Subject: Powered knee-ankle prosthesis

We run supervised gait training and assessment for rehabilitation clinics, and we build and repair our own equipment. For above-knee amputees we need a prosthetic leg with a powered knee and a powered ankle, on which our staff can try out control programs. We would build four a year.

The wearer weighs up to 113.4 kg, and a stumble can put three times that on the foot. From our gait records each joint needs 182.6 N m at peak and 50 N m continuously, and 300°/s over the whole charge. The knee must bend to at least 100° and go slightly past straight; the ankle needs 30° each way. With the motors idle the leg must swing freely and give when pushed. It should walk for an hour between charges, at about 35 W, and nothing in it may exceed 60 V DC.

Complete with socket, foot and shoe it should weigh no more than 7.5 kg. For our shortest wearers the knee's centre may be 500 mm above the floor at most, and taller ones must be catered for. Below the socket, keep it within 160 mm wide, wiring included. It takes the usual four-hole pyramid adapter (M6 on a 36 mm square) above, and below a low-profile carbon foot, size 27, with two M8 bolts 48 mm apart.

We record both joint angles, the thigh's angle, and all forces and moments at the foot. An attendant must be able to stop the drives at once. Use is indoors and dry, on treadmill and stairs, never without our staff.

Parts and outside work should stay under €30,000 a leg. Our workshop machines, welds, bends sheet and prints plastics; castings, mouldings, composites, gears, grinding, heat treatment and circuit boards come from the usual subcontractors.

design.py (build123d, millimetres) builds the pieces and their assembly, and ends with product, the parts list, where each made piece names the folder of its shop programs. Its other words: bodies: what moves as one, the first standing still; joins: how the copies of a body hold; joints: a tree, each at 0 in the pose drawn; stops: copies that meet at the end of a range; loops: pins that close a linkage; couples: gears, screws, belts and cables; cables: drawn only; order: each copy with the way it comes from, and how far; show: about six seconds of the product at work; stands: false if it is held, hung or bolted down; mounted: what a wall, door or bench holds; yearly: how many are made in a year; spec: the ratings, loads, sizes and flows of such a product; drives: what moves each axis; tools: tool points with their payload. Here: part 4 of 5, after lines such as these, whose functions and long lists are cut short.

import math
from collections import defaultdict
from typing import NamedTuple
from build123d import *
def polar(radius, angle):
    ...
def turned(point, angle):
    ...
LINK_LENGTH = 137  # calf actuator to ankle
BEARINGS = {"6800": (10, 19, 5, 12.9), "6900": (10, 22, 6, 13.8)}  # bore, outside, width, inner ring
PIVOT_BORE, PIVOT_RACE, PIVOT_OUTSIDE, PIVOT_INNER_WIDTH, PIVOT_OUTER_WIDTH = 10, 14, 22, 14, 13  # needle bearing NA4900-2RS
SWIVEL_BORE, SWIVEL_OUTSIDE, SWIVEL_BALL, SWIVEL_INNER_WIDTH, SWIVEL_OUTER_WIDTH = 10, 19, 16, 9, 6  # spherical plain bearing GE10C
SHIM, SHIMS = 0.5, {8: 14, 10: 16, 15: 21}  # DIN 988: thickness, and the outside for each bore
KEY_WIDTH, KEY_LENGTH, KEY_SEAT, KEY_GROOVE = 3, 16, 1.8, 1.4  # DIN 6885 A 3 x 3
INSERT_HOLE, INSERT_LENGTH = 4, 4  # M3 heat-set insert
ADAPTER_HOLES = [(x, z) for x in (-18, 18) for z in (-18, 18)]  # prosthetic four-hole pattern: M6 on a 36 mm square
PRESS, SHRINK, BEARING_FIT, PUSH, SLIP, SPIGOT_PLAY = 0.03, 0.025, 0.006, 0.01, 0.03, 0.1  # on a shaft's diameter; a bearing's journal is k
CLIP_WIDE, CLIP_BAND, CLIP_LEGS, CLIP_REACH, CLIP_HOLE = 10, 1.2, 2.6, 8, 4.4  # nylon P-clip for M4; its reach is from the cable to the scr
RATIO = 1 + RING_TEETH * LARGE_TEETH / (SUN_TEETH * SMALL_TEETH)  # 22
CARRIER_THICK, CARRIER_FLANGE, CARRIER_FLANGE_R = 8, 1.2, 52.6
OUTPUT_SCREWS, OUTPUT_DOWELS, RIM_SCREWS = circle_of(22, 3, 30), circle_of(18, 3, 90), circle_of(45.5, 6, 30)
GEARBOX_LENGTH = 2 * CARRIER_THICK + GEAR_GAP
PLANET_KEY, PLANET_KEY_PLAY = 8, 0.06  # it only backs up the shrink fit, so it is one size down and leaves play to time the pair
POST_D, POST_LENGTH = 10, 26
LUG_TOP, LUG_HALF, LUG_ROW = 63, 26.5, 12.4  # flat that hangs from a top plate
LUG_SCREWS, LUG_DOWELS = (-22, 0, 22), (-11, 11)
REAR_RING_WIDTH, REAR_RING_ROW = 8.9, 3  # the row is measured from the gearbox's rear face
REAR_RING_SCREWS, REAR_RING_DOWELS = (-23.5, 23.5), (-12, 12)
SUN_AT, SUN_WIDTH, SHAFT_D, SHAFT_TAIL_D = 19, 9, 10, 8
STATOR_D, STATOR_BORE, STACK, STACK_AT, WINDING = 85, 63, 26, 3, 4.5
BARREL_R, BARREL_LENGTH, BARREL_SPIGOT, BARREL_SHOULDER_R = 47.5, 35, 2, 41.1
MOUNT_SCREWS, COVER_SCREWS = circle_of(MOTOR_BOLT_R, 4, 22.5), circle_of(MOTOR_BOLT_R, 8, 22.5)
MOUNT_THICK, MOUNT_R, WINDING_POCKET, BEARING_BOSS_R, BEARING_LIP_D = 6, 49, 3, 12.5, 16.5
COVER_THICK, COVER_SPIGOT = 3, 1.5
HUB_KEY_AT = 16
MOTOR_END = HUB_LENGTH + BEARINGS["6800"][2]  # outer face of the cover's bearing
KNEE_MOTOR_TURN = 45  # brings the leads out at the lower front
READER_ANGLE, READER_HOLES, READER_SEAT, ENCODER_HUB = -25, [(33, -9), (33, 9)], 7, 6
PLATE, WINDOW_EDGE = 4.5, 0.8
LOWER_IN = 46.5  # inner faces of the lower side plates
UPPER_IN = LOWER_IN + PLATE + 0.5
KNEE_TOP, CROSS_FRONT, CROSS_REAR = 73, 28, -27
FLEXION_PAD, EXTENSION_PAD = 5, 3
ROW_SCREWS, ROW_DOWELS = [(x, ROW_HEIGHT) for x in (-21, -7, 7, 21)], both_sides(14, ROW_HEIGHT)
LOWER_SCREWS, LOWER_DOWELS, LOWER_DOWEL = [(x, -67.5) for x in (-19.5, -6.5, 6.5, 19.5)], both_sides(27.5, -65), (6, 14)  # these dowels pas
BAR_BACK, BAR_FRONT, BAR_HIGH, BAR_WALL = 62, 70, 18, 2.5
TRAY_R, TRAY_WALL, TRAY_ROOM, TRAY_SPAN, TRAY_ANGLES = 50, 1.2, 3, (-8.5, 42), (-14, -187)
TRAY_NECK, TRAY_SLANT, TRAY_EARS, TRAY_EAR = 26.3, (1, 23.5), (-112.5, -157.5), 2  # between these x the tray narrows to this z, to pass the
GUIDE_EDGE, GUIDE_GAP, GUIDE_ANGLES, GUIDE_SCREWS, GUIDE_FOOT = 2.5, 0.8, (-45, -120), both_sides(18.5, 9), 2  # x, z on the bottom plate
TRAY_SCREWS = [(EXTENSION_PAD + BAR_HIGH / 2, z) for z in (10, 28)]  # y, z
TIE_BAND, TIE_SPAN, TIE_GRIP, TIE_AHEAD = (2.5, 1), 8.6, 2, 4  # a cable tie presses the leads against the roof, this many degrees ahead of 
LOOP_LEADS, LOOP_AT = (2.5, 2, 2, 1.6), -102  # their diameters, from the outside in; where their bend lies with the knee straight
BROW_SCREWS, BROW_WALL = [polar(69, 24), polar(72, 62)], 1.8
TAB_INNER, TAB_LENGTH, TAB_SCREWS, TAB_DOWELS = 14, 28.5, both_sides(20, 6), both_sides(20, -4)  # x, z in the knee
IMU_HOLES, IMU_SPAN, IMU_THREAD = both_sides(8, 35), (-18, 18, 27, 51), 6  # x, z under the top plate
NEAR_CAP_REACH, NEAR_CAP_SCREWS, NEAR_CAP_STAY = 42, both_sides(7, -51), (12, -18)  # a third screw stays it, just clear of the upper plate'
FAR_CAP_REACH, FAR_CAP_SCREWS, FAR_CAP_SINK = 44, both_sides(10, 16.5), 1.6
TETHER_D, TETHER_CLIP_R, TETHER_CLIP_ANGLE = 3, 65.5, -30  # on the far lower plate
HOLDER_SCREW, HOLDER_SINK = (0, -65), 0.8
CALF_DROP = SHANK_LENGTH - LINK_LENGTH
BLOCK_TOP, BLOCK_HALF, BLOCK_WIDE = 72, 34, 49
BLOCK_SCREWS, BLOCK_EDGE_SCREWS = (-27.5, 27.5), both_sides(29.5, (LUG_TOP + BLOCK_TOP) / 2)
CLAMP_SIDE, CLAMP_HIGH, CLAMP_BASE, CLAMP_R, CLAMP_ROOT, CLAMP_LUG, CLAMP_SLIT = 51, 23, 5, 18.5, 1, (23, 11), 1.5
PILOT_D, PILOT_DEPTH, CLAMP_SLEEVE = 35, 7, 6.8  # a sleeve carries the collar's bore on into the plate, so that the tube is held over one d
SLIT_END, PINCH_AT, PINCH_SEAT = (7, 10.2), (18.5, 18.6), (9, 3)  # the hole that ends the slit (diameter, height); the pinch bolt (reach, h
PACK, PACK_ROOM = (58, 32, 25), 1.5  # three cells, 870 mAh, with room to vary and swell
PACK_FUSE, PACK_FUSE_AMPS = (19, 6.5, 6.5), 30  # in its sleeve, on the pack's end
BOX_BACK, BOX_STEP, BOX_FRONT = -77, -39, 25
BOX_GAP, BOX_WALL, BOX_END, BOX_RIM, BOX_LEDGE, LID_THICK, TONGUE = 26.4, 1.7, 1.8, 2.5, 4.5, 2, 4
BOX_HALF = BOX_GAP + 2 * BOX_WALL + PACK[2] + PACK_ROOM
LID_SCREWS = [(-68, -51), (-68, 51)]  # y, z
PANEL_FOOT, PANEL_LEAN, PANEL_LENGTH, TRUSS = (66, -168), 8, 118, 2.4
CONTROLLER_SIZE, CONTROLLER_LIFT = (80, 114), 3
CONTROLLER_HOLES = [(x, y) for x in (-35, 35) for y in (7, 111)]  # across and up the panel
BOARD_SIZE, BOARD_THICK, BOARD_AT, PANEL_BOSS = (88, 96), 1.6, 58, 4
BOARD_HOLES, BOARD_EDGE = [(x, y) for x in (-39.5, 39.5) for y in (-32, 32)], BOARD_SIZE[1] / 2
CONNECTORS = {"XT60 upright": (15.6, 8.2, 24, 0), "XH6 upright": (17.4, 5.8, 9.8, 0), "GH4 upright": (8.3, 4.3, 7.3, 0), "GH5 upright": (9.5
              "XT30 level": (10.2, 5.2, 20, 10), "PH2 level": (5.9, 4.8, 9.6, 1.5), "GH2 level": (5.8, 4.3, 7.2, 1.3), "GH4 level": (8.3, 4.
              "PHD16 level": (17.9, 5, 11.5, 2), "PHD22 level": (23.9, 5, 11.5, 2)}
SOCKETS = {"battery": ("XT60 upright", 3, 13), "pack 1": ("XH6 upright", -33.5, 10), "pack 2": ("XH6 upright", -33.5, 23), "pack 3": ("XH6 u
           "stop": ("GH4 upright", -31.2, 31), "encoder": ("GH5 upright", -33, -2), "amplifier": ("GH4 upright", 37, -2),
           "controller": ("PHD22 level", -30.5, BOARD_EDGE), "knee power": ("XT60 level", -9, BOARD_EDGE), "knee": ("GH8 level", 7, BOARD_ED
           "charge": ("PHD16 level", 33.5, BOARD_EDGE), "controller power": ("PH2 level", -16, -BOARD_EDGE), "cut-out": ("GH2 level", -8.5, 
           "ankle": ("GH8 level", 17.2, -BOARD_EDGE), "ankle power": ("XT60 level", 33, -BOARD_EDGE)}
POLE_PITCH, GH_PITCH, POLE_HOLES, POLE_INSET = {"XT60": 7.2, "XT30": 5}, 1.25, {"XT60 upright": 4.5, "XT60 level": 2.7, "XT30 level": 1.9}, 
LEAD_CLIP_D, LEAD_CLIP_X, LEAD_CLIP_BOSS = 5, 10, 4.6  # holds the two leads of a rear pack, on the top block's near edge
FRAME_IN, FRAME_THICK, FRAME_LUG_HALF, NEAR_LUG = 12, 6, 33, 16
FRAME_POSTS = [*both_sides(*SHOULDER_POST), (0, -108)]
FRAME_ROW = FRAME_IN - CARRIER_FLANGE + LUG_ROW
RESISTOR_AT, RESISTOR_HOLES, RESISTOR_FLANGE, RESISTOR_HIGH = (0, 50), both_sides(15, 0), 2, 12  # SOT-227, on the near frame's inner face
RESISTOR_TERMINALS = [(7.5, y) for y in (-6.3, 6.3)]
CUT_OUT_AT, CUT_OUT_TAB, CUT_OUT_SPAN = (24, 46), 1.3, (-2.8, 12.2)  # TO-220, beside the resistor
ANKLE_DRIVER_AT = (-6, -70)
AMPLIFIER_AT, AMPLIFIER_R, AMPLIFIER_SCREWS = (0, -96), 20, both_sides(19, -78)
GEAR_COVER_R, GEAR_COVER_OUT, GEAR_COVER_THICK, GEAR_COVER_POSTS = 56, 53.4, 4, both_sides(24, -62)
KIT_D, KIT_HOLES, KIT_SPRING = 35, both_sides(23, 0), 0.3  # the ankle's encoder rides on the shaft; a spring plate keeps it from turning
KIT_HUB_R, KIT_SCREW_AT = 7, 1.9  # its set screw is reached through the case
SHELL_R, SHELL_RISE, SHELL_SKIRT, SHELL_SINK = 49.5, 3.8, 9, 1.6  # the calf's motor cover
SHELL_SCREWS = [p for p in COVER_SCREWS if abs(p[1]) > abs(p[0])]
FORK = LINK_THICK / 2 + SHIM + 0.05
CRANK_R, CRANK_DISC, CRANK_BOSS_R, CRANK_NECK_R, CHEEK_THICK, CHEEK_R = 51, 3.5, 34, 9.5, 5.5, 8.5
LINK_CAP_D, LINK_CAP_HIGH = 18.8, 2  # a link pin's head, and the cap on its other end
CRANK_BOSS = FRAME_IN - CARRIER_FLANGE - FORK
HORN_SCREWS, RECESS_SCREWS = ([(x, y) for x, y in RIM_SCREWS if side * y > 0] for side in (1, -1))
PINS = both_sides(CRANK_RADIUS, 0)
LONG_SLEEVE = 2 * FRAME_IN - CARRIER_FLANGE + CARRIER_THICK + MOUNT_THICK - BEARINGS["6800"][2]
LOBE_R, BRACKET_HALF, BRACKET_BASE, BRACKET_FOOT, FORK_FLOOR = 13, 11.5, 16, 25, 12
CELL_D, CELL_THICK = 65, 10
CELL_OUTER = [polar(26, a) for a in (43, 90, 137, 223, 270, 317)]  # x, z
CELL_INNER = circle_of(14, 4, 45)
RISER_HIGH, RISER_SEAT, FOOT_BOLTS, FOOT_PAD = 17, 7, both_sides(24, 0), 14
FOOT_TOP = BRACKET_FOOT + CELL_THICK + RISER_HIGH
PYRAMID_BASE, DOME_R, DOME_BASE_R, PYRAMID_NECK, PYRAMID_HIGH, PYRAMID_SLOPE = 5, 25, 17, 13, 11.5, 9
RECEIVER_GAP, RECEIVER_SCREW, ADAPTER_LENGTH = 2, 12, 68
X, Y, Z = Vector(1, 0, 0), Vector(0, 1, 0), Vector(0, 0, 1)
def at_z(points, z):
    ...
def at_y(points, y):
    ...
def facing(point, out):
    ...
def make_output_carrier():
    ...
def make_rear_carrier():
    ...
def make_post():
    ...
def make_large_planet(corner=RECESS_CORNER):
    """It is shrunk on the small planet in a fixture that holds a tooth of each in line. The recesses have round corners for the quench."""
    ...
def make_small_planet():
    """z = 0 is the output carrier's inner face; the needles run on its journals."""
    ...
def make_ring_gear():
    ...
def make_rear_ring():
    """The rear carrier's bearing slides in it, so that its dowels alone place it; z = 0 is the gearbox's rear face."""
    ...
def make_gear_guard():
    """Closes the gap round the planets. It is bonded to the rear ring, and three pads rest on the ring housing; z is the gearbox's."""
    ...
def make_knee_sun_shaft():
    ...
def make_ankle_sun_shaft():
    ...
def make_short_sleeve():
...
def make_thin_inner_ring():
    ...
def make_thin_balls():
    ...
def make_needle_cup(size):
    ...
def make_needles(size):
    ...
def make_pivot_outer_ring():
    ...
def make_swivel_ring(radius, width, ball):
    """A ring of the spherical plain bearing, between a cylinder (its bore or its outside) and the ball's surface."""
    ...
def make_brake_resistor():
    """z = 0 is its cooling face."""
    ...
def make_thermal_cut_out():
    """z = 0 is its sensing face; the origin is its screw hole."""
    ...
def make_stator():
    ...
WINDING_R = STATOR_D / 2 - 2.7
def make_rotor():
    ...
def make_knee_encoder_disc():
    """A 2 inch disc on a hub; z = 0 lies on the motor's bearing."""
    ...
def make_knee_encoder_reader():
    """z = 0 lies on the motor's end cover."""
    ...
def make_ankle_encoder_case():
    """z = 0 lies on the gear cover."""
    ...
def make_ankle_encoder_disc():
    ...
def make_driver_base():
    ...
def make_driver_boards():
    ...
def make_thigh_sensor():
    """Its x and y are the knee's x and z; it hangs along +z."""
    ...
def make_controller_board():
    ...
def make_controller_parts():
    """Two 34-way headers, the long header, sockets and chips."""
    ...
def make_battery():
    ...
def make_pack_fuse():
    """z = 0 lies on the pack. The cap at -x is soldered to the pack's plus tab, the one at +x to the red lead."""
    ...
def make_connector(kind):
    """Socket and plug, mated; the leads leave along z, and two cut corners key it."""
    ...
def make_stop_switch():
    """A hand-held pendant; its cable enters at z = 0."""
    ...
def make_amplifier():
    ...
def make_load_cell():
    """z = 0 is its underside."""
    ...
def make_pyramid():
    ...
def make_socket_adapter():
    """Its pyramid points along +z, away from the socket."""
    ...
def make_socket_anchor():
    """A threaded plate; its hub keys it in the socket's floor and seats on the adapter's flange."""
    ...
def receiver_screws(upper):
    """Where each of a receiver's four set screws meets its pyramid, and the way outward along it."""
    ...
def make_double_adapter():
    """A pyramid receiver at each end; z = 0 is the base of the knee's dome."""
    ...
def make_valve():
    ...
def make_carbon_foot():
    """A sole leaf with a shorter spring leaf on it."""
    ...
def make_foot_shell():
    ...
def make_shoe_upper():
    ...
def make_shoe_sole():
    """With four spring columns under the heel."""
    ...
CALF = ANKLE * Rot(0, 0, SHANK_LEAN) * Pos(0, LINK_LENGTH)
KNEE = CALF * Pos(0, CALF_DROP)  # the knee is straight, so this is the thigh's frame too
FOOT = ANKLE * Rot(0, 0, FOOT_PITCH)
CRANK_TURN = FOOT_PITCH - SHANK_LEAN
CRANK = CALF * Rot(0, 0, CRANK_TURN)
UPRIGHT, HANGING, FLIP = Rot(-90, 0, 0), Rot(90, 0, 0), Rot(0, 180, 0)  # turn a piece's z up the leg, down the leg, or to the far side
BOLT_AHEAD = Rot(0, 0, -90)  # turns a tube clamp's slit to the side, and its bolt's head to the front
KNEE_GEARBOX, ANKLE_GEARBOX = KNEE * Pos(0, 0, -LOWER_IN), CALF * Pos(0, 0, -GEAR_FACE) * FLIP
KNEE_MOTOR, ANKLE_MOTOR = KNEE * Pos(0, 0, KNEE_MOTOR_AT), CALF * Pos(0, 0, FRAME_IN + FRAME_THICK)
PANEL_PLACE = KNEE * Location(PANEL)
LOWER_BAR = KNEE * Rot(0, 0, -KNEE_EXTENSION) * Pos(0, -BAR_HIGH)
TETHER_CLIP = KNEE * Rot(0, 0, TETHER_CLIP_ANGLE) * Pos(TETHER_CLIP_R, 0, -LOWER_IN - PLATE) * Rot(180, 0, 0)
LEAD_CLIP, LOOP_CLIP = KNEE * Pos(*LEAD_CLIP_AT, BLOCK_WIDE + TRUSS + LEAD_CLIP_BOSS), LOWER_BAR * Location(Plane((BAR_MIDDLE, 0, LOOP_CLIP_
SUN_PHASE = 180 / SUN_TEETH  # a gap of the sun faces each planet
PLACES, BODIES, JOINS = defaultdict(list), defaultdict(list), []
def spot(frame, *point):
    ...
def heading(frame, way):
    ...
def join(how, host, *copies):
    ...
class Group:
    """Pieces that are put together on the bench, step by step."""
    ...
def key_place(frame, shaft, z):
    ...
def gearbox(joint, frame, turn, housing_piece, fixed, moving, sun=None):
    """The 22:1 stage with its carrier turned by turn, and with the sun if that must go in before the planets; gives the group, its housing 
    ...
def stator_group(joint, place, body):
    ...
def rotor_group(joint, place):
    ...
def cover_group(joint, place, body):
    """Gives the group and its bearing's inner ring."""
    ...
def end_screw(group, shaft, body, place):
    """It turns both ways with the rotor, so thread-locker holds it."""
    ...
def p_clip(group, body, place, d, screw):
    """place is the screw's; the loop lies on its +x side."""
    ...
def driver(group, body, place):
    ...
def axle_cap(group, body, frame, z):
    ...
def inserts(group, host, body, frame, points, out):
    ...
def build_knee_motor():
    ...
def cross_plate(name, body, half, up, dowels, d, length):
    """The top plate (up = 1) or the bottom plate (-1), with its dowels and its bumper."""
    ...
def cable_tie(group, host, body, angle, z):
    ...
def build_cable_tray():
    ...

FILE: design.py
def build_knee():
    knee = Group("knee")
    box, *_ = gearbox("knee", KNEE_GEARBOX, 0, "Knee ring housing", "thigh", "shank")
    knee.mount(box, KNEE)
    knee.mount(build_knee_motor(), KNEE)
    knee.mount(cross_plate("Top plate", "thigh", UPPER_IN, 1, ROW_DOWELS, 4, 10), KNEE, Y)
    knee.fit("Countersunk screw M5x20", "thigh", KNEE, [(x, KNEE_TOP, LUG_ROW - LOWER_IN) for x in LUG_SCREWS], Y)
    knee.fit("Countersunk screw M3x16", "thigh", KNEE, [(x, KNEE_TOP, GEARBOX_LENGTH - REAR_RING_ROW - LOWER_IN) for x in REAR_RING_SCREWS], Y)
    knee.fit("Countersunk screw M4x16", "thigh", KNEE, at_y(TAB_SCREWS, KNEE_TOP), Y)
    knee.put("Pyramid", "thigh", KNEE * Pos(0, KNEE_TOP) * UPRIGHT)
    knee.fit("Countersunk screw M6x14", "thigh", KNEE, at_y(ADAPTER_HOLES, KNEE_TOP + PYRAMID_BASE), Y)

    for side, name in ((-1, "Far"), (1, "Near")):
        out, face = Z * side, side * (LOWER_IN + PLATE)
        group = Group(f"{name.lower()} lower plate")
        plate = group.put(f"{name} lower plate", "shank", KNEE * Pos(0, 0, side * LOWER_IN))
        if side < 0:
            axle = group.put("Knee axle", "shank", KNEE * facing((0, 0, -LOWER_IN), out), -Z)
            join("press", plate, axle)
        knee.mount(group, KNEE, out)
        if side < 0:
            knee.fit("Countersunk screw M5x12", "shank", KNEE, at_z(OUTPUT_SCREWS, face), out)
            bottom = cross_plate("Bottom plate", "shank", LOWER_IN, -1, LOWER_DOWELS, *LOWER_DOWEL)
            bottom.put("Tube clamp", "shank", KNEE * Pos(0, -KNEE_TOP) * HANGING * BOLT_AHEAD)
            bottom.fit("Countersunk screw M6x14", "shank", KNEE, at_y(ADAPTER_HOLES, -KNEE_TOP - CLAMP_BASE), -Y)
            cable_tie(bottom, bottom.put("Cable guide", "shank", KNEE, Y), "shank", *GUIDE_TIE)
            bottom.fit("Button screw M3x8", "shank", KNEE, at_y(GUIDE_SCREWS, GUIDE_FOOT - LUG_TOP), Y)
            knee.mount(bottom, KNEE)
            knee.mount(build_cable_tray(), KNEE)
            knee.fit("Button screw M2.5x10", "thigh", KNEE, at_z(EAR_SCREWS, MOTOR_FACE + TRAY_EAR))
            knee.put("Lower bar", "shank", LOWER_BAR, X)
            p_clip(knee, "shank", LOOP_CLIP, LEAD_CLIP_D, 10)
            p_clip(knee, "shank", TETHER_CLIP, TETHER_D, 8)
        knee.fit("Countersunk screw M4x12", "shank", KNEE, at_z(LOWER_SCREWS, face), out)
        knee.fit("Countersunk screw M3x10", "shank", KNEE, at_z(LOWER_BAR_SCREWS, face), out)

    for side, name in ((-1, "Far"), (1, "Near")):
        out, face = Z * side, side * (UPPER_IN + PLATE)
        group = Group(f"{name.lower()} upper plate")
        plate = group.put(f"{name} upper plate", "thigh", KNEE * Pos(0, 0, side * UPPER_IN))
        if side < 0:
            inner_ring = group.bearing("6900", KNEE * facing((0, 0, side * UPPER_IN), out), plate, "thigh", "shank", -Z)
        else:
            swivel = KNEE * Pos(0, 0, LOWER_IN + PLATE)
            outer_ring, _ = group.unit([("Near knee bearing outer ring", "thigh", swivel * Pos(0, 0, (SWIVEL_INNER_WIDTH - SWIVEL_OUTER_WIDTH) / 2)), ("Near knee bearing inner ring", "shank", swivel)], -Z)
            join("glue", plate, outer_ring)
        knee.mount(group, KNEE, out)
        if side < 0:
            join("press", axle, inner_ring)
            bar = Group("upper bar")
            host = bar.put("Upper bar", "thigh", KNEE * Pos(0, EXTENSION_PAD))
            join("glue", host, bar.put("Extension bumper", "thigh", KNEE * Pos(BAR_MIDDLE, EXTENSION_PAD) * HANGING))
            knee.mount(bar, KNEE, X)
        knee.fit("Countersunk screw M4x12", "thigh", KNEE, at_z(ROW_SCREWS, face), out)
        knee.fit("Countersunk screw M3x10", "thigh", KNEE, at_z(UPPER_BAR_SCREWS, face), out)
        axle_cap(knee, "shank", KNEE, -UPPER_IN - BEARINGS["6900"][2] if side < 0 else LOWER_IN + PLATE + SWIVEL_INNER_WIDTH)
    knee.fit("Cap screw M3x8", "thigh", KNEE, [(BAR_FRONT, y, z) for y, z in TRAY_SCREWS], X)

    # Sensor and driver go in, and come out again, through the opening under the front cover.
    knee.put("Thigh sensor", "thigh", KNEE * Pos(0, LUG_TOP) * HANGING, X)
    knee.fit("Countersunk screw M2.5x14", "thigh", KNEE, at_y(IMU_HOLES, KNEE_TOP), Y)
    driver(knee, "thigh", KNEE * Location(SADDLE))
    brow = Group("front cover")
    host = brow.put("Front cover", "thigh", KNEE)
    for side in (-1, 1):
        inserts(brow, host, "thigh", KNEE, at_z(BROW_SCREWS, side * BROW_HALF), Z * side)
    knee.mount(brow, KNEE, (X + Y).normalized())
    for side in (-1, 1):
        knee.fit("Button screw M3x10", "thigh", KNEE, at_z(BROW_SCREWS, side * (UPPER_IN + PLATE)), Z * side)

    near, far = KNEE * Pos(0, 0, LOWER_IN + PLATE), KNEE * Pos(0, 0, -UPPER_IN - PLATE) * FLIP
    knee.put("Near side cap", "shank", near)
    knee.fit("Button screw M3x12", "shank", near, at_z(NEAR_CAP_SCREWS, NEAR_CAP_HIGH - 2))
    knee.fit("Button screw M2.5x12", "shank", near, at_z([NEAR_CAP_STAY], NEAR_CAP_HIGH - 2))
    knee.put("Far side cap", "thigh", far)
    knee.fit("Button screw M3x10", "thigh", far, at_z(FAR_CAP_SCREWS, FAR_CAP_HIGH - FAR_CAP_SINK))
    return knee


LINKS = dict(zip(("rear link", "front link"), (CALF * Pos(*turned(p, CRANK_TURN)) for p in PINS)))
SOLE = FOOT * UPRIGHT
CELL = SOLE * Pos(0, 0, -BRACKET_FOOT - CELL_THICK)


CRANK_FACE = CRANK * Pos(0, 0, -GEAR_FACE)


def build_linkage():
    """The crank with both links on their pins."""
    linkage = Group("linkage")
    crank = linkage.put("Crank", "crank", CRANK_FACE)
    for (body, place), pivot in zip(LINKS.items(), PINS):
        group = Group(body)
        link = group.put("Link", body, place)
        for y in (0, -LINK_LENGTH):
            group.needle_bearing("Link", place * Pos(0, y), link, body)
        linkage.mount(group, CALF, -Y)
        join("press", crank, linkage.put("Crank pin", "crank", CRANK_FACE * Pos(*pivot), -Z))
    return linkage


def build_foot():
    """The foot bracket with load cell, carbon foot, links and crank."""
    foot, under = Group("foot"), Group("load cell")
    bracket = foot.put("Foot bracket", "foot", FOOT)
    under.put("Load cell", "foot", CELL)
    under.put("Foot adapter", "foot", CELL * Pos(0, 0, -RISER_HIGH), -Z)
    under.fit("Cap screw M6x18", "foot", CELL, at_z(CELL_INNER, RISER_SEAT - RISER_HIGH), -Z)
    under.put("Carbon foot", "foot", SOLE, -Z)
    under.fit("Button screw M8x25", "foot", SOLE, at_z(FOOT_BOLTS, -FOOT_TOP - FOOT_PAD), -Z)
    foot.mount(under, FOOT, -Y)
    foot.fit("Countersunk screw M5x16", "foot", FOOT, at_y(CELL_OUTER, -BRACKET_BASE), Y)
    foot.mount(build_linkage(), CALF, Y)
    for x, y in PINS:
        foot.unit([("Shim 10", "foot", FOOT * Pos(x, y, z)) for z in (-FORK, FORK - SHIM)], X * math.copysign(1, x), 40)
        join("press", bracket, foot.put("Link pin", "foot", FOOT * Pos(x, y), -Z))
    foot.fit("Link pin cap", "foot", FOOT, at_z(PINS, LINK_CAP_AT))
    foot.fit("Countersunk screw M3x6", "foot", FOOT, at_z(PINS, LINK_CAP_AT + LINK_CAP_HIGH))
    return foot


RESISTOR, CUT_OUT = (CALF * Pos(*at, FRAME_IN) * Rot(180, 0, 0) for at in (RESISTOR_AT, CUT_OUT_AT))


def build_ankle():
    ankle, spinning = Group("ankle"), SUN_PHASE - RATIO * CRANK_TURN
    rotor = ANKLE_MOTOR * Rot(0, 0, 180 - spinning)
    sun = Group("ankle sun")
    shaft = sun.put("Ankle sun shaft", "ankle rotor", ANKLE_GEARBOX * Rot(0, 0, spinning))
    sun.put("Short sleeve", "ankle rotor", ANKLE_GEARBOX * Pos(0, 0, CARRIER_THICK), -Z)
    box, far_frame, centre_ring = gearbox("ankle", ANKLE_GEARBOX, -CRANK_TURN, "Far frame", "shank", "crank", sun)
    ankle.mount(box, CALF)
    ankle.pivot_bearing(far_frame, -1)
    ankle.put("Long sleeve", "ankle rotor", ANKLE_MOTOR * Pos(0, 0, -LONG_SLEEVE))
    ankle.mount(build_foot(), CALF)
    ankle.fit("Countersunk screw M4x12", "crank", CRANK_FACE, at_z(HORN_SCREWS, CRANK_BOSS))
    ankle.fit("Countersunk screw M4x10", "crank", CRANK_FACE, at_z(RECESS_SCREWS, CRANK_DISC))
    ankle.fit("Post", "shank", CALF, at_z(FRAME_POSTS, -POST_LENGTH / 2))
    ankle.fit("Countersunk screw M4x12", "shank", CALF, at_z(FRAME_POSTS, -FRAME_IN - FRAME_THICK), -Z)

    near = Group("near frame")
    frame = near.put("Near frame", "shank", CALF * Pos(0, 0, FRAME_IN))
    near.pivot_bearing(frame, 1)
    near.mount(stator_group("ankle", ANKLE_MOTOR, "shank"), CALF)
    near.fit("Countersunk screw M2.5x10", "shank", ANKLE_MOTOR, at_z(MOUNT_SCREWS, -MOUNT_THICK), -Z)
    near.put("Brake resistor", "shank", RESISTOR)
    near.fit("Button screw M4x8", "shank", RESISTOR, at_z(RESISTOR_HOLES, RESISTOR_FLANGE))
    near.put("Thermal cut-out", "shank", CUT_OUT)
    near.fit("Button screw M3x6", "shank", CUT_OUT, [(0, 0, CUT_OUT_TAB)])
    near.dowels(4, 10, frame, "shank", CALF, [(x, LUG_TOP, FRAME_ROW) for x in LUG_DOWELS], Y, 5)
    ankle.mount(near, CALF)
    ankle.fit("Countersunk screw M4x12", "shank", CALF, at_z(FRAME_POSTS, FRAME_IN + FRAME_THICK))
    ankle.put("Ankle pin", "foot", FOOT, -Z)
    axle_cap(ankle, "foot", FOOT, PIVOT_END)
    key = key_place(rotor, SHAFT_D, HUB_KEY_AT)
    ankle.put("Key", "ankle rotor", key)
    ankle.by_path(heading(key, Z * 8), heading(CALF, Z * 60))
    ankle.mount(rotor_group("ankle", rotor), CALF)
    cover, outer_ring = cover_group("ankle", ANKLE_MOTOR, "shank")
    ankle.mount(cover, CALF)
    join("press", shaft, centre_ring, outer_ring)
    face = ANKLE_MOTOR * Pos(0, 0, BARREL_LENGTH + COVER_THICK)
    ankle.fit("Button screw M2.5x8", "shank", face, at_z([p for p in COVER_SCREWS if p not in SHELL_SCREWS], 0))
    end_screw(ankle, shaft, "ankle rotor", ANKLE_MOTOR * Pos(0, 0, MOTOR_END))
    ankle.put("Calf motor cover", "shank", face)
    ankle.fit("Button screw M2.5x10", "shank", face, at_z(SHELL_SCREWS, SHELL_RISE - SHELL_SINK))
    driver(ankle, "shank", ANKLE_MOTOR * Pos(*ANKLE_DRIVER_AT))
    outside = CALF * Pos(0, 0, -FRAME_IN - FRAME_THICK) * FLIP
    ankle.put("Amplifier", "shank", outside * Pos(*AMPLIFIER_AT))
    ankle.put("Amplifier cover", "shank", outside)
    ankle.fit("Button screw M3x10", "shank", outside, at_z(AMPLIFIER_SCREWS, AMPLIFIER_EAR))

    ankle.put("Top block", "shank", CALF, Y)
    ankle.fit("Countersunk screw M5x16", "shank", CALF, [(x, BLOCK_TOP, z) for x in BLOCK_SCREWS for z in (-FRAME_ROW, FRAME_ROW)], Y)
    ankle.fit("Countersunk screw M3x14", "shank", CALF, [(x, BLOCK_TOP, REAR_RING_ROW - GEARBOX_LENGTH - GEAR_FACE) for x in REAR_RING_SCREWS], Y)
    ankle.put("Tube clamp", "shank", CALF * Pos(0, BLOCK_TOP) * UPRIGHT * BOLT_AHEAD)
    ankle.fit("Countersunk screw M6x12", "shank", CALF, at_y(ADAPTER_HOLES, BLOCK_TOP + CLAMP_BASE), Y)
    return ankle


REAR_PACKS = [KNEE * Location(Plane((REAR_PACK_X, PACK_FLOOR + k * (PACK[2] + PACK_ROOM) - PACK[2] / 2, 0), x_dir=Z, z_dir=Y)) for k in (1, 2)]
SIDE_PACKS = [KNEE * Location(Plane((*SIDE_PACK_AT[:2], side * SIDE_PACK_AT[2]), x_dir=X, z_dir=-Z * side)) for side in (1, -1)]
# Each fuse lies on the end where its pack's leads leave: near and far side pack, lower and upper rear pack
PACK_FUSES = [pack * Location(Plane((end * PACK[0] / 2, along, across), x_dir=Y * way, z_dir=X * end))
              for pack, (end, along, across, way) in zip(SIDE_PACKS + REAR_PACKS, ((1, 0, -5.5, -1), (1, 0, -5.5, 1), (-1, -4.5, 0, -1), (1, -4.5, 0, -1)))]
CONTROLLER = PANEL_PLACE * Pos(0, 0, TRUSS + CONTROLLER_LIFT)
BOARD = PANEL_PLACE * Pos(0, BOARD_AT, -PANEL_BOSS) * FLIP
# Each pack's plug, in the order of the string: far side pack, lower and upper rear pack, near side pack. The pack's leads enter at z = 0.
PLUG_WIDE, PLUG_THICK, PLUG_LONG, _ = CONNECTORS["XT60 upright"]
PLUGS = [KNEE * Pos(39, BLOCK_TOP - CALF_DROP + PLUG_THICK / 2 + 0.2, -27), KNEE * Pos(CROSS_FRONT + PLUG_THICK, -86, -24) * Rot(0, 0, 90),
         *(KNEE * Location(Plane((x, y, BLOCK_WIDE + TRUSS + PLUG_WIDE / 2 + 0.5), x_dir=plus, z_dir=(*polar(1, angle), 0))) for x, y, angle, plus in ((70.5, -143, 83, -Z), (38.5, -120, 29, Z)))]
PENDANT = KNEE * Pos(203, 432, -62) * UPRIGHT


def build_batteries():
    group = Group("batteries")
    holder = group.put("Battery holder", "shank", KNEE)
    inserts(group, holder, "shank", KNEE, [(BOX_BACK, y, z) for y, z in LID_SCREWS], -X)
    beside = Pos(0, 0, -PACK[2] / 2) * FLIP * Rot(0, 0, 90)
    on_end, on_edge, on_other_edge = (Location(Plane(-way * size / 2, x_dir=Z, z_dir=-way)) for way, size in ((X, PACK[0]), (Y, PACK[1]), (-Y, PACK[1])))
    for place, fuse, pads in zip(SIDE_PACKS + REAR_PACKS, PACK_FUSES, ([on_end, on_other_edge], [on_end, on_edge], [on_edge], [on_edge])):
        pack = Group(f"pack {len(PLACES['Battery']) + 1}")
        cells = pack.put("Battery", "shank", place)
        join("glue", cells, *(pack.put("Battery pad", "shank", place * pad) for pad in (beside, *pads)))
        join("glue", cells, pack.put("Pack fuse", "shank", fuse))
        group.mount(pack, KNEE, -X)
    group.put("Battery lid", "shank", KNEE, -X)
    group.fit("Button screw M3x6", "shank", KNEE, [(BOX_BACK - LID_THICK, y, z) for y, z in LID_SCREWS], -X)
    return group


def socket_place(name):
    kind, x, y = SOCKETS[name]
    _, thick, long, over = CONNECTORS[kind]
    up = math.copysign(1, y)
    return BOARD * (Location(Plane((x, y + up * (over - long), BOARD_THICK + thick / 2), x_dir=-X * up, z_dir=Y * up)) if over else Pos(x, y, BOARD_THICK) * Rot(0, 0, 180))


def build_electronics():
    group = Group("electronics")
    bracket = group.put("Lattice bracket", "shank", KNEE)
    inserts(group, bracket, "shank", PANEL_PLACE, at_z(CONTROLLER_HOLES, TRUSS), Z)
    inserts(group, bracket, "shank", PANEL_PLACE, at_z(BOARD_SCREWS, -PANEL_BOSS), -Z)
    board = Group("interface board")
    host = board.put("Interface board", "shank", BOARD)
    join("solder", host, *board.unit([(f"Connector {kind}", "shank", socket_place(name)) for name, (kind, *_) in SOCKETS.items()]))
    group.mount(board, BOARD)
    group.by_path(heading(BOARD, Z * 3), heading(BOARD, Y * 130))
    group.fit("Button screw M3x6", "shank", BOARD, at_z(BOARD_HOLES, BOARD_THICK))
    group.fit("Board spacer", "shank", PANEL_PLACE, at_z(CONTROLLER_HOLES, TRUSS))
    join("solder", *group.unit([("Controller board", "shank", CONTROLLER), ("Controller parts", "shank", CONTROLLER)]))
    group.fit("Cap screw M3x8", "shank", CONTROLLER, at_z(CONTROLLER_HOLES, BOARD_THICK))
    return group

def build_leg():
    leg = Group("leg")
    knee = build_knee()
    ankle = build_ankle()
    leg.mount(knee, KNEE)
    pylon = leg.put("Pylon", "shank", KNEE * Pos(0, PILOT_DEPTH - KNEE_TOP) * HANGING)
    leg.mount(ankle, KNEE, -Y)
    for clamp in PLACES["Tube clamp"]:
        leg.fit("Cap screw M5x20", "shank", clamp, [(PINCH_AT[0], CLAMP_LUG[1], PINCH_AT[1])], Y)
    join("clamp", pylon, "Tube clamp-1", "Tube clamp-2")  # 5 N m on each bolt; the tube's ends bear on the plates, and a taller wearer gets a longer tube
    leg.mount(build_batteries(), KNEE, -X)
    for side in (-1, 1):
        leg.fit("Button screw M3x8", "shank", KNEE, at_z([HOLDER_SCREW], side * (BOX_HALF - HOLDER_SINK)), Z * side)
    leg.mount(build_electronics(), KNEE, X)
    leg.fit("Button screw M3x10", "shank", KNEE, at_z(BRACKET_SCREWS, BLOCK_WIDE + TRUSS))
    p_clip(leg, "shank", LEAD_CLIP, LEAD_CLIP_D, 16)

    cover, outside = Group("gear cover"), CALF * Pos(0, 0, -GEAR_COVER_OUT)
    inserts(cover, cover.put("Calf gear cover", "shank", outside), "shank", outside, at_z(KIT_HOLES, 0), -Z)
    leg.mount(cover, CALF, -Z)
    leg.fit("Button screw M3x12", "shank", outside, at_z(BLOCK_EDGE_SCREWS, 0), -Z)
    leg.fit("Cap screw M3x40", "shank", outside, at_z(GEAR_COVER_POSTS, 0), -Z)
    leg.unit([("Ankle encoder case", "shank", outside * FLIP), ("Ankle encoder disc", "ankle rotor", outside * FLIP)])
    leg.fit("Set screw M3x3", "ankle rotor", outside * FLIP, [(0, -(SHAFT_TAIL_D - PUSH) / 2 - 3, KIT_SCREW_AT)], -Y, 30)
    leg.fit("Button screw M3x4", "shank", outside, at_z(KIT_HOLES, -KIT_SPRING), -Z)
    for place, way in zip(PLUGS, (-Z, -Z, -X, X)):
        leg.put("Power plug", "shank", place, way)  # it hangs on its leads
        if place is PLUGS[0]:
            leg.by_path(*(heading(KNEE, move) for move in (-Z * 18, Y * 22, -Z * 50)))

    thigh, adapter = KNEE * UPRIGHT, KNEE * Pos(0, KNEE_TOP + PYRAMID_BASE) * UPRIGHT
    leg.put("Double adapter", "thigh", adapter)
    for tip, way in receiver_screws(False):
        leg.fit("Set screw M8x12", "thigh", adapter, [tip + way * 12], way)
    socket = Group("socket")
    shell = socket.put("Socket", "thigh", thigh)
    anchor = socket.put("Socket anchor", "thigh", thigh * Pos(0, 0, ANCHOR_AT), Z, 240)
    stub = socket.put("Socket adapter", "thigh", adapter * Pos(0, 0, ADAPTER_LENGTH) * FLIP)
    join("glue", shell, anchor, stub, socket.put("Valve", "thigh", thigh * Location(VALVE_FACE)))  # the epoxy also seals the socket for suction
    leg.mount(socket, KNEE, Y)
    for k, (tip, way) in enumerate(receiver_screws(True)):
        length = 16 if k else 35  # the front one stands well out
        leg.fit(f"Set screw M8x{length}", "thigh", adapter, [tip + way * length], way)
    leg.put("Stop switch", "thigh", PENDANT)
    leg.put("Foot shell", "foot", SOLE, -Z)
    leg.unit([("Shoe upper", "foot", SOLE), ("Shoe sole", "foot", SOLE)], -Z)
    return leg.steps


ORDER = build_leg()


def copies(name, piece):
    return [place * piece for place in PLACES[name]]


# ================================================================ wiring; points are in the knee's frame
def port(frame, point, out=Z):
    """A terminal, and the way that its wire leaves it."""
    return Vector(spot(frame, *point)), Vector(heading(frame, Vector(out)))


def cable(d, finish, *way):
    """way: a body's name, a port, points, and the other port; a further name hands the points after it to that body."""
    stations = []
    for item in way:
        if isinstance(item, str):
            body = item
        else:
            stations.append((body, *(item if len(item) == 2 else (Vector(spot(KNEE, *item)), None))))
    places = [place for _, place, _ in stations]
    between = [((b - a).normalized() * (c - b).length + (c - b).normalized() * (b - a).length).normalized() for a, b, c in zip(places, places[1:], places[2:])]
    ways = [stations[0][2], *(given or smooth for (_, _, given), smooth in zip(stations[1:], between)), -stations[-1][2]]
    return {"d": d, "finish": finish, "through": [[body, [round(v, 2) for v in place], [round(v, 3) for v in toward]] for (body, place, _), toward in zip(stations, ways)]}


def socket(name, pole=0):
    """pole: 1 for plus, -1 for minus."""
    kind = SOCKETS[name][0]
    return port(socket_place(name), (pole and pole * POLE_PITCH.get(kind[:4], GH_PITCH) / 2, 0, CONNECTORS[kind][2]))


def plug(number, end, pole):
    """end: -1 toward the pack, 1 toward the series harness."""
    return port(PLUGS[number - 1], (pole * POLE_PITCH["XT60"] / 2, 0, PLUG_LONG * (end > 0)), Z * end)


def side_pack(side, up, across=0):
    x, y, z = SIDE_PACK_AT
    return port(KNEE, (x + PACK[0] / 2, y + up, side * z + across), X)


def rear_pack(number, side, forward=0):
    return port(REAR_PACKS[number], (side * PACK[0] / 2, forward, 0), X * side)


def pack_fuse(number):
    return port(PACK_FUSES[number], (PACK_FUSE[0] / 2 - 2.5, 0, PACK_FUSE[2]))


def through_clip(place, d, way, aside=0, above=0):
    """Both mouths of a P-clip; several leads in one clip lie a little off its middle, and are squeezed."""
    return [port(place, (CLIP_REACH + d / 2 + aside, end * way.Y * CLIP_WIDE / 2, CLIP_BAND + d / 2 + above), way) for end in (-1, 1)]


def motor_lead(place, across):
    return port(place, (across, -WINDING_R, STACK_AT + STACK + WINDING / 2), -Y)


def resistor_terminal(number):
    x, y = RESISTOR_TERMINALS[number]
    return port(RESISTOR, (x + 3, y, RESISTOR_HIGH + 1.2), X)


def rolling_loop(number):
    """From the guide's cable tie on the shank, round the bend, and back on the thigh to the tray's. The bend rolls along at half the knee's angle; the leads nest in it side by side."""
    radius, middle = TRAY_FLOOR_R + TRAY_ROOM / 2, sum(TRAY_SPAN) / 2
    lane = sum(d + 0.1 for d in LOOP_LEADS[:number + 1]) - LOOP_LEADS[number] / 2
    bend, neck = TRAY_SPAN[1] - TRAY_WALL - lane - middle, TRAY_NECK - TRAY_WALL - lane

    def station(angle, z, swung=180):
        along, across = polar(1, swung - 90)
        return port(KNEE, (*polar(TRAY_ROOF_R - TIE_GRIP / 2 if angle in (GUIDE_TIE[0], TRAY_TIE[0]) else radius, angle), z), Vector(*polar(-across, angle - 90), along))

    turn = [station(LOOP_AT - math.degrees(polar(bend, swung - 90)[0] / radius), middle + polar(bend, swung - 90)[1], swung) for swung in range(0, 181, 45)]
    return [station(GUIDE_TIE[0], middle - bend, 0), station(-70, middle - bend, 0), "thigh", *turn, station(-78 - 0.4 * lane, (neck + middle + bend) / 2, 220), station(-57, neck), station(-32, neck), station(TRAY_TIE[0], neck)]


RED, DARK, BLUE, YELLOW, WHITE = "#c8281e rubber", "black rubber", "#3c50b4 plastic", "#e6b428 plastic", "white plastic"
POWER_D, PHASE_D, SIGNAL_D, CORE_D = 2.8, 2.2, 2.5, 1  # 14 AWG, 16 AWG, a bundle of up to nine fine cores, and 26 AWG
KNEE_DRIVER, ANKLE_DRIVER, KNEE_STATOR = KNEE * Location(SADDLE), ANKLE_MOTOR * Pos(*ANKLE_DRIVER_AT), KNEE_MOTOR * Rot(0, 0, KNEE_MOTOR_TURN)
AMPLIFIER_COVER = CALF * Pos(0, 0, -FRAME_IN - FRAME_THICK) * FLIP
AMPLIFIER = AMPLIFIER_COVER * Pos(*AMPLIFIER_AT)
CELL_LEAD_GRIP = [port(AMPLIFIER_COVER * CELL_GRIP_PLACE, (end * CELL_GRIP_LONG / 2, 0, CELL_LEAD_AT), -X) for end in (1, -1)]
CABLES = [
    # each pack's leads to its own plug; the red one begins at the pack's fuse
    cable(POWER_D, RED, "shank", pack_fuse(1), (38, -97, -45), (42, -108, -41.5), (42.5, -114, -34.5), plug(1, -1, 1)),
    cable(POWER_D, DARK, "shank", side_pack(-1, -1, 1), (31, -104.5, -39.5), (35.5, -112, -35.5), plug(1, -1, -1)),
    cable(POWER_D, RED, "shank", pack_fuse(2), (-65.5, -100.5, -44), (-58, -90.5, -50), (-48.5, -81.5, -51.5), (-31, -77.5, -50), (-4.5, -77.5, -49), (21.5, -80, -45), (31, -81.5, -38), plug(2, -1, 1)),
    cable(POWER_D, DARK, "shank", rear_pack(0, -1, 7.5), (-50.5, -100.5, -39.5), (-49.5, -90, -45.5), (-43, -81.5, -46), (-31.5, -78, -44.5), (-4, -78, -43.5), (21.5, -82, -42), (32, -87, -36), plug(2, -1, -1)),
    cable(POWER_D, RED, "shank", pack_fuse(3), (-64, -78, 44), (-51, -79, 48.5), (-31.5, -79, 49), (-4.5, -78.5, 43), (23.5, -77, 42.5), (34, -80, 52.5), (33.5, -88, 66.5), (29.5, -94, 70.5), *through_clip(LEAD_CLIP, LEAD_CLIP_D, -Y, 0, 1.1),
          (27.5, -162.5, 75.5), (44.5, -169.5, 67), (62, -162.5, 59.5), plug(3, -1, 1)),
    cable(POWER_D, DARK, "shank", rear_pack(1, 1, 7.5), (-48, -78, 37.5), (-41.5, -79, 43.5), (-30.5, -79.5, 45), (-4.5, -78.5, 40), (22.5, -77, 37.5), (39, -82, 48.5), (34.5, -94, 58.5), (25.5, -105, 58), *through_clip(LEAD_CLIP, LEAD_CLIP_D, -Y, 0, -1.1),
          (30, -149.5, 58.5), (44.5, -161.5, 62), (62, -159.5, 62.5), plug(3, -1, -1)),
    cable(POWER_D, RED, "shank", pack_fuse(0), (39.5, -92.5, 50), (43.5, -92.5, 60), (36, -94, 72.5), (21, -105, 75.5), (21, -118.5, 68.5), (31.5, -122, 64), plug(4, -1, 1)),
    cable(POWER_D, DARK, "shank", side_pack(1, 3, -1), (34.5, -97, 42.5), (41, -96, 55.5), (34.5, -98, 67.5), (24, -108.5, 70), (24.5, -118, 64), (32.5, -122, 57.5), plug(4, -1, -1)),
    # the series harness, from plug to plug and to the board
    cable(POWER_D, DARK, "shank", plug(1, 1, -1), (32, -112.5, 7), (30.5, -107, 10.5), (34, -96, 10), (41, -93, 7.5), socket("battery", -1)),
    cable(POWER_D, RED, "shank", plug(1, 1, 1), (43, -116, 9), (42.5, -111, 21.5), (38.5, -95.5, 23.5), (36.5, -89.5, 14), plug(2, 1, -1)),
    cable(POWER_D, RED, "shank", plug(2, 1, 1), (38, -81, 14), (45.5, -77, 32.5), (58, -76, 49), (73, -86, 61), (76, -103, 63.5), plug(3, 1, -1)),
    cable(POWER_D, RED, "shank", plug(3, 1, 1), (72, -112, 56), (68.5, -108.5, 56), plug(4, 1, -1)),
    cable(POWER_D, RED, "shank", plug(4, 1, 1), (68.5, -100, 63.5), (68.5, -90, 62.5), (54, -81, 52.5), (42.5, -84.5, 43.5), (35, -89, 37.5), (29, -95.5, 17.5), (32.5, -93, 10.5), (35, -92, 7), socket("battery", 1)),
    # each pack's balance lead, to a socket of its own
    cable(SIGNAL_D, BLUE, "shank", side_pack(-1, 8, 5), (40, -94.5, -36), socket("pack 1")),
    cable(SIGNAL_D, BLUE, "shank", rear_pack(0, -1, 12), (-45.5, -101, -37.5), (-45, -91.5, -41.5), (-40, -82, -41.5), (-31.5, -78, -39.5), (-4, -77, -36.5), (24, -77.5, -35.5), (43.5, -81, -34.5), socket("pack 2")),
    cable(SIGNAL_D, BLUE, "shank", rear_pack(1, 1, 12), (-42.5, -77.5, 35.5), (-34, -78, 39.5), (-4.5, -78.5, 36), (24, -79, 34), (44, -82, 34), socket("pack 3")),
    cable(SIGNAL_D, BLUE, "shank", side_pack(1, 2, -6), (40, -98, 34), socket("pack 4")),
    # across the knee: the driver's supply, its harness for command, stop and encoder count, and the thigh sensor's own lead
    cable(LOOP_LEADS[0], BLUE, "shank", socket("knee"), (83.5, -46.5, 5), (84, -36.5, -2.5), *through_clip(LOOP_CLIP, LEAD_CLIP_D, -Y, 1.25, 0), (50.5, -26, -4.5), *rolling_loop(0), (48.5, 9, 21.5), (52.5, 16.5, 14.5), (57, 23, 9), port(KNEE_DRIVER, (-3, 14.5, 11), (0, 1, -0.5))),
    cable(LOOP_LEADS[1], RED, "shank", socket("knee power", 1), (76.5, -39, -9.5), (77, -37.5, -8), *through_clip(LOOP_CLIP, LEAD_CLIP_D, -Y, -0.55, 1.35), (49, -26.5, -2.5), *rolling_loop(1), (53.5, 11.5, 26), (57, 14.5, 30), (58.5, 23.5, 36), port(KNEE_DRIVER, (27.5, 14, 11), (0, 1, -0.5))),
    cable(LOOP_LEADS[2], DARK, "shank", socket("knee power", -1), (77, -37, -3), (75.5, -30, -1), *through_clip(LOOP_CLIP, LEAD_CLIP_D, -Y, -0.55, -1.35), (50.5, -24, -1), *rolling_loop(2), (53.5, 11.5, 23.5), (57, 14.5, 27), (58, 23.5, 32), port(KNEE_DRIVER, (23, 14, 11), (0, 1, -0.5))),
    cable(LOOP_LEADS[3], "#6e64c8 plastic", "shank", socket("thigh sensor"), (77, -46.5, 16.5), (79, -35.5, 7), *through_clip(LOOP_CLIP, LEAD_CLIP_D, -Y, -1.75, 0), (48.5, -24.5, 1), *rolling_loop(3), (51, 13, 14.5), (57, 22, 3.5), (56, 36.5, -3.5), (46, 50, -4.5),
          (34.5, 57.5, 6), (32.5, 58.5, 20), (29, 57.5, 36), port(KNEE, (IMU_SPAN[1], 57, 42), X)),
    # knee motor's phases and sensors, and its encoder
    cable(PHASE_D, YELLOW, "thigh", motor_lead(KNEE_STATOR, 1.5), (39, -33.5, 30.5), (51, -28.5, 35.5), (57, -11.5, 39), (58, 9.5, 41), (58, 25.5, 43), port(KNEE_DRIVER, (29.5, 10, 11), X + Y)),
    cable(PHASE_D, RED, "thigh", motor_lead(KNEE_STATOR, -1.2), (36.5, -35, 31), (48, -32, 37), (54.5, -11.5, 40.5), (54.5, 9, 41), (54.5, 29, 42.5), port(KNEE_DRIVER, (29.5, 4, 11), X + Y)),
    cable(PHASE_D, DARK, "thigh", motor_lead(KNEE_STATOR, -3.9), (34.5, -37, 31.5), (44.5, -34, 38), (51.5, -13, 42), (52, 8, 42), (51, 32, 42.5), port(KNEE_DRIVER, (29.5, -2, 11), X + Y)),
    cable(SIGNAL_D, WHITE, "thigh", motor_lead(KNEE_STATOR, 4.2), (40.5, -32, 28.5), (54.5, -25, 32.5), (54.5, -8, 33), (50, 6.5, 27), (52.5, 15.5, 18.5), (56, 22.5, 13.5), port(KNEE_DRIVER, (2, 14.5, 11), (0, 1, -0.5))),
    cable(SIGNAL_D, DARK, "thigh", port(KNEE_STATOR * Rot(0, 0, READER_ANGLE), (33, -13, BARREL_LENGTH + COVER_THICK + 4), -Y), (44, -7, 40), (52, -3.5, 38.5), (54.5, 6, 34), (52, 15.5, 25), (55.5, 21.5, 19), port(KNEE_DRIVER, (6, 14.5, 11), (0, 1, -0.5))),
    # the tether, from the board to the stop switch on the handrail
    cable(TETHER_D, DARK, "shank", socket("stop"), (57, -75.5, -33), (50, -66.5, -43), (54, -55, -51.5), *through_clip(TETHER_CLIP, TETHER_D, -Y), (82, -18, -57), (107, -8.5, -63.5), "thigh", (160, -5, -66),
          (220, -10, -62.5), (284, -3.5, -62), (335, 22, -62), (360.5, 62, -62), (357.5, 106, -62), (305, 176, -62), (255, 266, -62), (215, 355, -62), port(PENDANT, (0, 0, 0), -Z)),
    # ankle driver: supply and harness; the brake resistor and its cut-out
    cable(POWER_D, RED, "shank", socket("ankle power", 1), (55, -194, 35.5), (52, -228, 32), (37.5, -252.5, 29.5), port(ANKLE_DRIVER, (29.5, 5, 11), X)),
    cable(POWER_D, DARK, "shank", socket("ankle power", -1), (55.5, -194, 29), (54.5, -229.5, 28), (39.5, -257, 28.5), port(ANKLE_DRIVER, (29.5, 0, 11), X)),
    cable(4, BLUE, "shank", socket("ankle"), (59.5, -178, 20), (60.5, -199, 29), (52, -226.5, 42.5), (31, -254.5, 54.5), (3, -273.5, 51), port(ANKLE_DRIVER, (0, -12, 13))),
    cable(PHASE_D, WHITE, "shank", socket("brake", 1), (52, -176, 5), (44, -176, 5), (35, -160.5, 4), (28, -140.5, -2), resistor_terminal(0)),
    cable(PHASE_D, WHITE, "shank", socket("brake", -1), (53.5, -175.5, -0.5), (44, -176.5, -1), (34, -165, -1.5), (25.5, -152.5, -2.5), resistor_terminal(1)),
    cable(CORE_D, WHITE, "shank", socket("cut-out", 1), (60.5, -168, -6.5), (61.5, -178, -1), (55, -181, 7), (49, -170, 10), (44.5, -153, 9.5), port(CUT_OUT, (CUT_OUT_SPAN[1], 2.5, 2.5), X)),
    cable(CORE_D, WHITE, "shank", socket("cut-out", -1), (60.5, -168, -8), (62, -179.5, -2), (55, -182.5, 8), (50.5, -170, 10.5), (45.5, -149, 9.5), port(CUT_OUT, (CUT_OUT_SPAN[1], -2.5, 2.5), X)),
    # ankle motor's phases and sensors, and its encoder
    cable(PHASE_D, YELLOW, "shank", motor_lead(ANKLE_MOTOR, 3.9), (-1, -245, 52), (-21, -249.5, 52.5), (-26.5, -258, 46.5), (-19, -266.5, 42), (9, -263, 43), port(ANKLE_DRIVER, (25, -2, 13))),
    cable(PHASE_D, RED, "shank", motor_lead(ANKLE_MOTOR, 1.2), (-5, -246.5, 50), (-21.5, -249.5, 48), (-29.5, -258.5, 42.5), (-19, -271, 39.5), (8, -268.5, 42.5), port(ANKLE_DRIVER, (25, -6.5, 13))),
    cable(PHASE_D, DARK, "shank", motor_lead(ANKLE_MOTOR, -1.5), (-4, -242, 51.5), (-26, -249.5, 47.5), (-31.5, -259, 37.5), (-20.5, -268.5, 35), (9, -267.5, 45), port(ANKLE_DRIVER, (25, -11, 13))),
    cable(SIGNAL_D, WHITE, "shank", motor_lead(ANKLE_MOTOR, -4.2), (-5, -244.5, 48), (-17.5, -258.5, 41.5), port(ANKLE_DRIVER, (-15, 0, 13))),
    cable(SIGNAL_D, BLUE, "shank", port(CALF, (0, 21, -GEAR_COVER_OUT - 2.3), Y), (6.5, -155, -56.5), (31.5, -140.5, -61.5), (55.5, -117, -60.5), (53, -111, -54), (51.5, -108.5, -40), (54.5, -109, -35.5), socket("encoder")),
    # load cell to amplifier, in a free loop inside the heel and through the grip near the ankle's axis; amplifier to board, up the motor's side and away from the gears
    cable(CELL_LEAD_D, DARK, "foot", port(CELL, (-CELL_D / 2 - 5, 0, CELL_THICK / 2), -X), (-54, -354, -2), (-64.5, -345, -8), (-65, -333, -16.5), (-55, -323.5, -22.5), "shank",
          *CELL_LEAD_GRIP, (-3.5, -311, -23), port(AMPLIFIER, (0, -15, CELL_LEAD_AT), -Y)),
    cable(3.2, BLUE, "shank", port(AMPLIFIER, (-17.5, 0, 5), -X), (33, -283, -20.5), (43.5, -267, -9.5), (49, -246.5, 6), (57.5, -223.5, 22.5), (64, -197, 38), (57, -175.5, 44.5), (47, -149.5, 44), (44, -125, 40.5), (51.5, -112.5, 38), socket("amplifier")),
    # controller: signals over the top of the panel, supply round its foot, clear of the crank's horns
    cable(4, DARK, "shank", socket("controller"), (76, -50, -31), (88.5, -42.5, -33), (103.5, -50, -35), (107.5, -68, -35), (99, -78.5, -35.5), port(CONTROLLER, (CONTROLLER_SIZE[0] / 2 - 4.5, 90, BOARD_THICK + 3))),
    cable(SIGNAL_D, WHITE, "shank", socket("controller power"), (66.5, -173.5, -13), (66, -188, 0), (57.5, -206, 1.5), (69, -218.5, -1), (82, -208.5, -1), (77.5, -189, -1), port(CONTROLLER, (1, 2, BOARD_THICK + 4), -Y)),
]


if __name__ == "__main__":
    assembly = Compound(children=[
        *copies("Knee ring housing", make_knee_ring_housing()),  # Knee ring housing
        *copies("Ring gear", make_ring_gear()),  # Ring gear
        *copies("Output carrier", make_output_carrier()),  # Output carrier
        *copies("Post", make_post()),  # Post
        *copies("Key", make_key(KEY_LENGTH)),  # Key
        *copies("Planet key", make_key(PLANET_KEY)),  # Planet key
        *copies("Small planet", make_small_planet()),  # Small planet
        *copies("Large planet", make_large_planet()),  # Large planet
        *copies("Rear carrier", make_rear_carrier()),  # Rear carrier
        *copies("Rear ring", make_rear_ring()),  # Rear ring
        *copies("Gear guard", make_gear_guard()),  # Gear guard
        *copies("Knee motor mount", make_knee_motor_mount()),  # Knee motor mount
        *copies("Knee sun shaft", make_knee_sun_shaft()),  # Knee sun shaft
        *copies("Short sleeve", make_short_sleeve()),  # Short sleeve
        *copies("Knee sleeve", make_knee_sleeve()),  # Knee sleeve
        *copies("Rotor hub", make_rotor_hub()),  # Rotor hub
        *copies("Rotor", make_rotor()),  # Rotor
        *copies("Knee motor housing", make_motor_housing()),  # Knee motor housing
        *copies("Stator", make_stator()),  # Stator
        *copies("Motor cover", make_motor_cover()),  # Motor cover
        *copies("Knee encoder reader", make_knee_encoder_reader()),  # Knee encoder reader
        *copies("Knee encoder disc", make_knee_encoder_disc()),  # Knee encoder disc
        *copies("Cable tray", make_cable_tray()),  # Cable tray
        *copies("Cable guide", make_cable_guide()),  # Cable guide
        *copies("Cable tie", make_cable_tie()),  # Cable tie
        *copies("Top plate", make_top_plate()),  # Top plate
        *copies("Flexion bumper", make_flexion_bumper()),  # Flexion bumper
        *copies("Pyramid", make_pyramid()),  # Pyramid
        *copies("Far lower plate", make_far_lower_plate()),  # Far lower plate
        *copies("Knee axle", make_knee_axle()),  # Knee axle
        *copies("Bottom plate", make_bottom_plate()),  # Bottom plate
        *copies("Tube clamp", make_tube_clamp()),  # Tube clamp
        *copies("Lower bar", make_lower_bar()),  # Lower bar
        *copies("Near lower plate", make_near_lower_plate()),  # Near lower plate
        *copies("Far upper plate", make_far_upper_plate()),  # Far upper plate
        *copies("Upper bar", make_upper_bar()),  # Upper bar
        *copies("Extension bumper", make_extension_bumper()),  # Extension bumper
        *copies("Axle cap", make_axle_cap()),  # Axle cap
        *copies("Near upper plate", make_near_upper_plate()),  # Near upper plate
        *copies("Thigh sensor", make_thigh_sensor()),  # Thigh sensor
        *copies("Driver base", make_driver_base()),  # Driver base
        *copies("Driver boards", make_driver_boards()),  # Driver boards
        *copies("Front cover", make_front_cover()),  # Front cover
        *copies("Near side cap", make_near_side_cap()),  # Near side cap
        *copies("Far side cap", make_far_side_cap()),  # Far side cap
        *copies("Ankle sun shaft", make_ankle_sun_shaft()),  # Ankle sun shaft
        *copies("Far frame", make_far_frame()),  # Far frame
        *copies("Long sleeve", make_long_sleeve()),  # Long sleeve
        *copies("Foot bracket", make_foot_bracket()),  # Foot bracket
        *copies("Load cell", make_load_cell()),  # Load cell
        *copies("Foot adapter", make_foot_adapter()),  # Foot adapter
        *copies("Carbon foot", make_carbon_foot()),  # Carbon foot
        *copies("Crank", make_crank()),  # Crank
        *copies("Link", make_link()),  # Link
        *copies("Crank pin", make_crank_pin()),  # Crank pin
        *copies("Link pin", make_link_pin()),  # Link pin
        *copies("Link pin cap", make_link_pin_cap()),  # Link pin cap
        *copies("Ankle pin", make_ankle_pin()),  # Ankle pin
        *copies("Near frame", make_near_frame()),  # Near frame
        *copies("Brake resistor", make_brake_resistor()),  # Brake resistor
        *copies("Thermal cut-out", make_thermal_cut_out()),  # Thermal cut-out
        *copies("Ankle motor housing", make_motor_housing()),  # Ankle motor housing
        *copies("Calf motor cover", make_calf_motor_cover()),  # Calf motor cover
        *copies("Amplifier", make_amplifier()),  # Amplifier
        *copies("Amplifier cover", make_amplifier_cover()),  # Amplifier cover
        *copies("Top block", make_top_block()),  # Top block
        *copies("Pylon", make_pylon()),  # Pylon
        *copies("Battery holder", make_battery_holder()),  # Battery holder
        *copies("Battery", make_battery()),  # Battery
        *copies("Pack fuse", make_pack_fuse()),  # Pack fuse
        *copies("Battery pad", make_battery_pad()),  # Battery pad
        *copies("Battery lid", make_battery_lid()),  # Battery lid
        *copies("Lattice bracket", make_lattice_bracket()),  # Lattice bracket
        *copies("Interface board", make_interface_board()),  # Interface board
        *copies("Connector XT60 upright", make_connector("XT60 upright")),  # Connector XT60 upright
        *copies("Connector XH6 upright", make_connector("XH6 upright")),  # Connector XH6 upright
        *copies("Connector GH4 upright", make_connector("GH4 upright")),  # Connector GH4 upright
        *copies("Connector GH5 upright", make_connector("GH5 upright")),  # Connector GH5 upright
        *copies("Connector XT60 level", make_connector("XT60 level")),  # Connector XT60 level
        *copies("Connector XT30 level", make_connector("XT30 level")),  # Connector XT30 level
        *copies("Connector PH2 level", make_connector("PH2 level")),  # Connector PH2 level
        *copies("Connector GH4 level", make_connector("GH4 level")),  # Connector GH4 level
        *copies("Connector GH2 level", make_connector("GH2 level")),  # Connector GH2 level
        *copies("Connector GH8 level", make_connector("GH8 level")),  # Connector GH8 level
        *copies("Connector PHD16 level", make_connector("PHD16 level")),  # Connector PHD16 level
        *copies("Connector PHD22 level", make_connector("PHD22 level")),  # Connector PHD22 level
        *copies("Controller board", make_controller_board()),  # Controller board
        *copies("Controller parts", make_controller_parts()),  # Controller parts
        *copies("Calf gear cover", make_calf_gear_cover()),  # Calf gear cover
        *copies("Ankle encoder case", make_ankle_encoder_case()),  # Ankle encoder case

        *copies("Ankle encoder disc", make_ankle_encoder_disc()),  # Ankle encoder disc
        *copies("Power plug", make_connector("XT60 upright")),  # Power plug
        *copies("Double adapter", make_double_adapter()),  # Double adapter
        *copies("Socket", make_socket()),  # Socket
        *copies("Socket anchor", make_socket_anchor()),  # Socket anchor
        *copies("Socket adapter", make_socket_adapter()),  # Socket adapter
        *copies("Valve", make_valve()),  # Valve
        *copies("Stop switch", make_stop_switch()),  # Stop switch
        *copies("Foot shell", make_foot_shell()),  # Foot shell
        *copies("Shoe upper", make_shoe_upper()),  # Shoe upper
        *copies("Shoe sole", make_shoe_sole()),  # Shoe sole
        *copies("Bearing 6800 inner ring", make_inner_ring("6800")),  # Bearing 6800 inner ring
        *copies("Bearing 6800 outer ring", make_outer_ring("6800")),  # Bearing 6800 outer ring
        *copies("Bearing 6900 inner ring", make_inner_ring("6900")),  # Bearing 6900 inner ring
        *copies("Bearing 6900 outer ring", make_outer_ring("6900")),  # Bearing 6900 outer ring
        *copies("Ankle bearing inner ring", make_ring(PIVOT_RACE, PIVOT_BORE, 0, PIVOT_INNER_WIDTH)),  # Ankle bearing inner ring
        *copies("Ankle bearing outer ring", make_pivot_outer_ring()),  # Ankle bearing outer ring
        *copies("Near knee bearing inner ring", make_swivel_ring(SWIVEL_BORE / 2, SWIVEL_INNER_WIDTH, SWIVEL_BALL / 2)),  # Near knee bearing inner ring
        *copies("Near knee bearing outer ring", make_swivel_ring(SWIVEL_OUTSIDE / 2, SWIVEL_OUTER_WIDTH, SWIVEL_BALL / 2 + 0.02)),  # Near knee bearing outer ring
        *copies("Board spacer", make_ring(6, 3.2, 0, CONTROLLER_LIFT)),  # Board spacer
        *copies("Carrier bearing balls", make_thin_balls()),  # Carrier bearing balls
        *copies("Carrier bearing inner ring", make_thin_inner_ring()),  # Carrier bearing inner ring
        *copies("Carrier bearing outer ring", make_thin_outer_ring()),  # Carrier bearing outer ring
        *copies("Insert M3", make_ring(INSERT_HOLE, 3, -INSERT_LENGTH, 0)),  # Insert M3
        *copies("Large washer M4", make_ring(12, 4.3, 0, 1)),  # Large washer M4
        *copies("Needle bearing cup", make_needle_cup("HN0808")),  # Needle bearing cup
        *copies("Needle bearing needles", make_needles("HN0808")),  # Needle bearing needles
        *copies("Link bearing cup", make_needle_cup("HN1010")),  # Link bearing cup
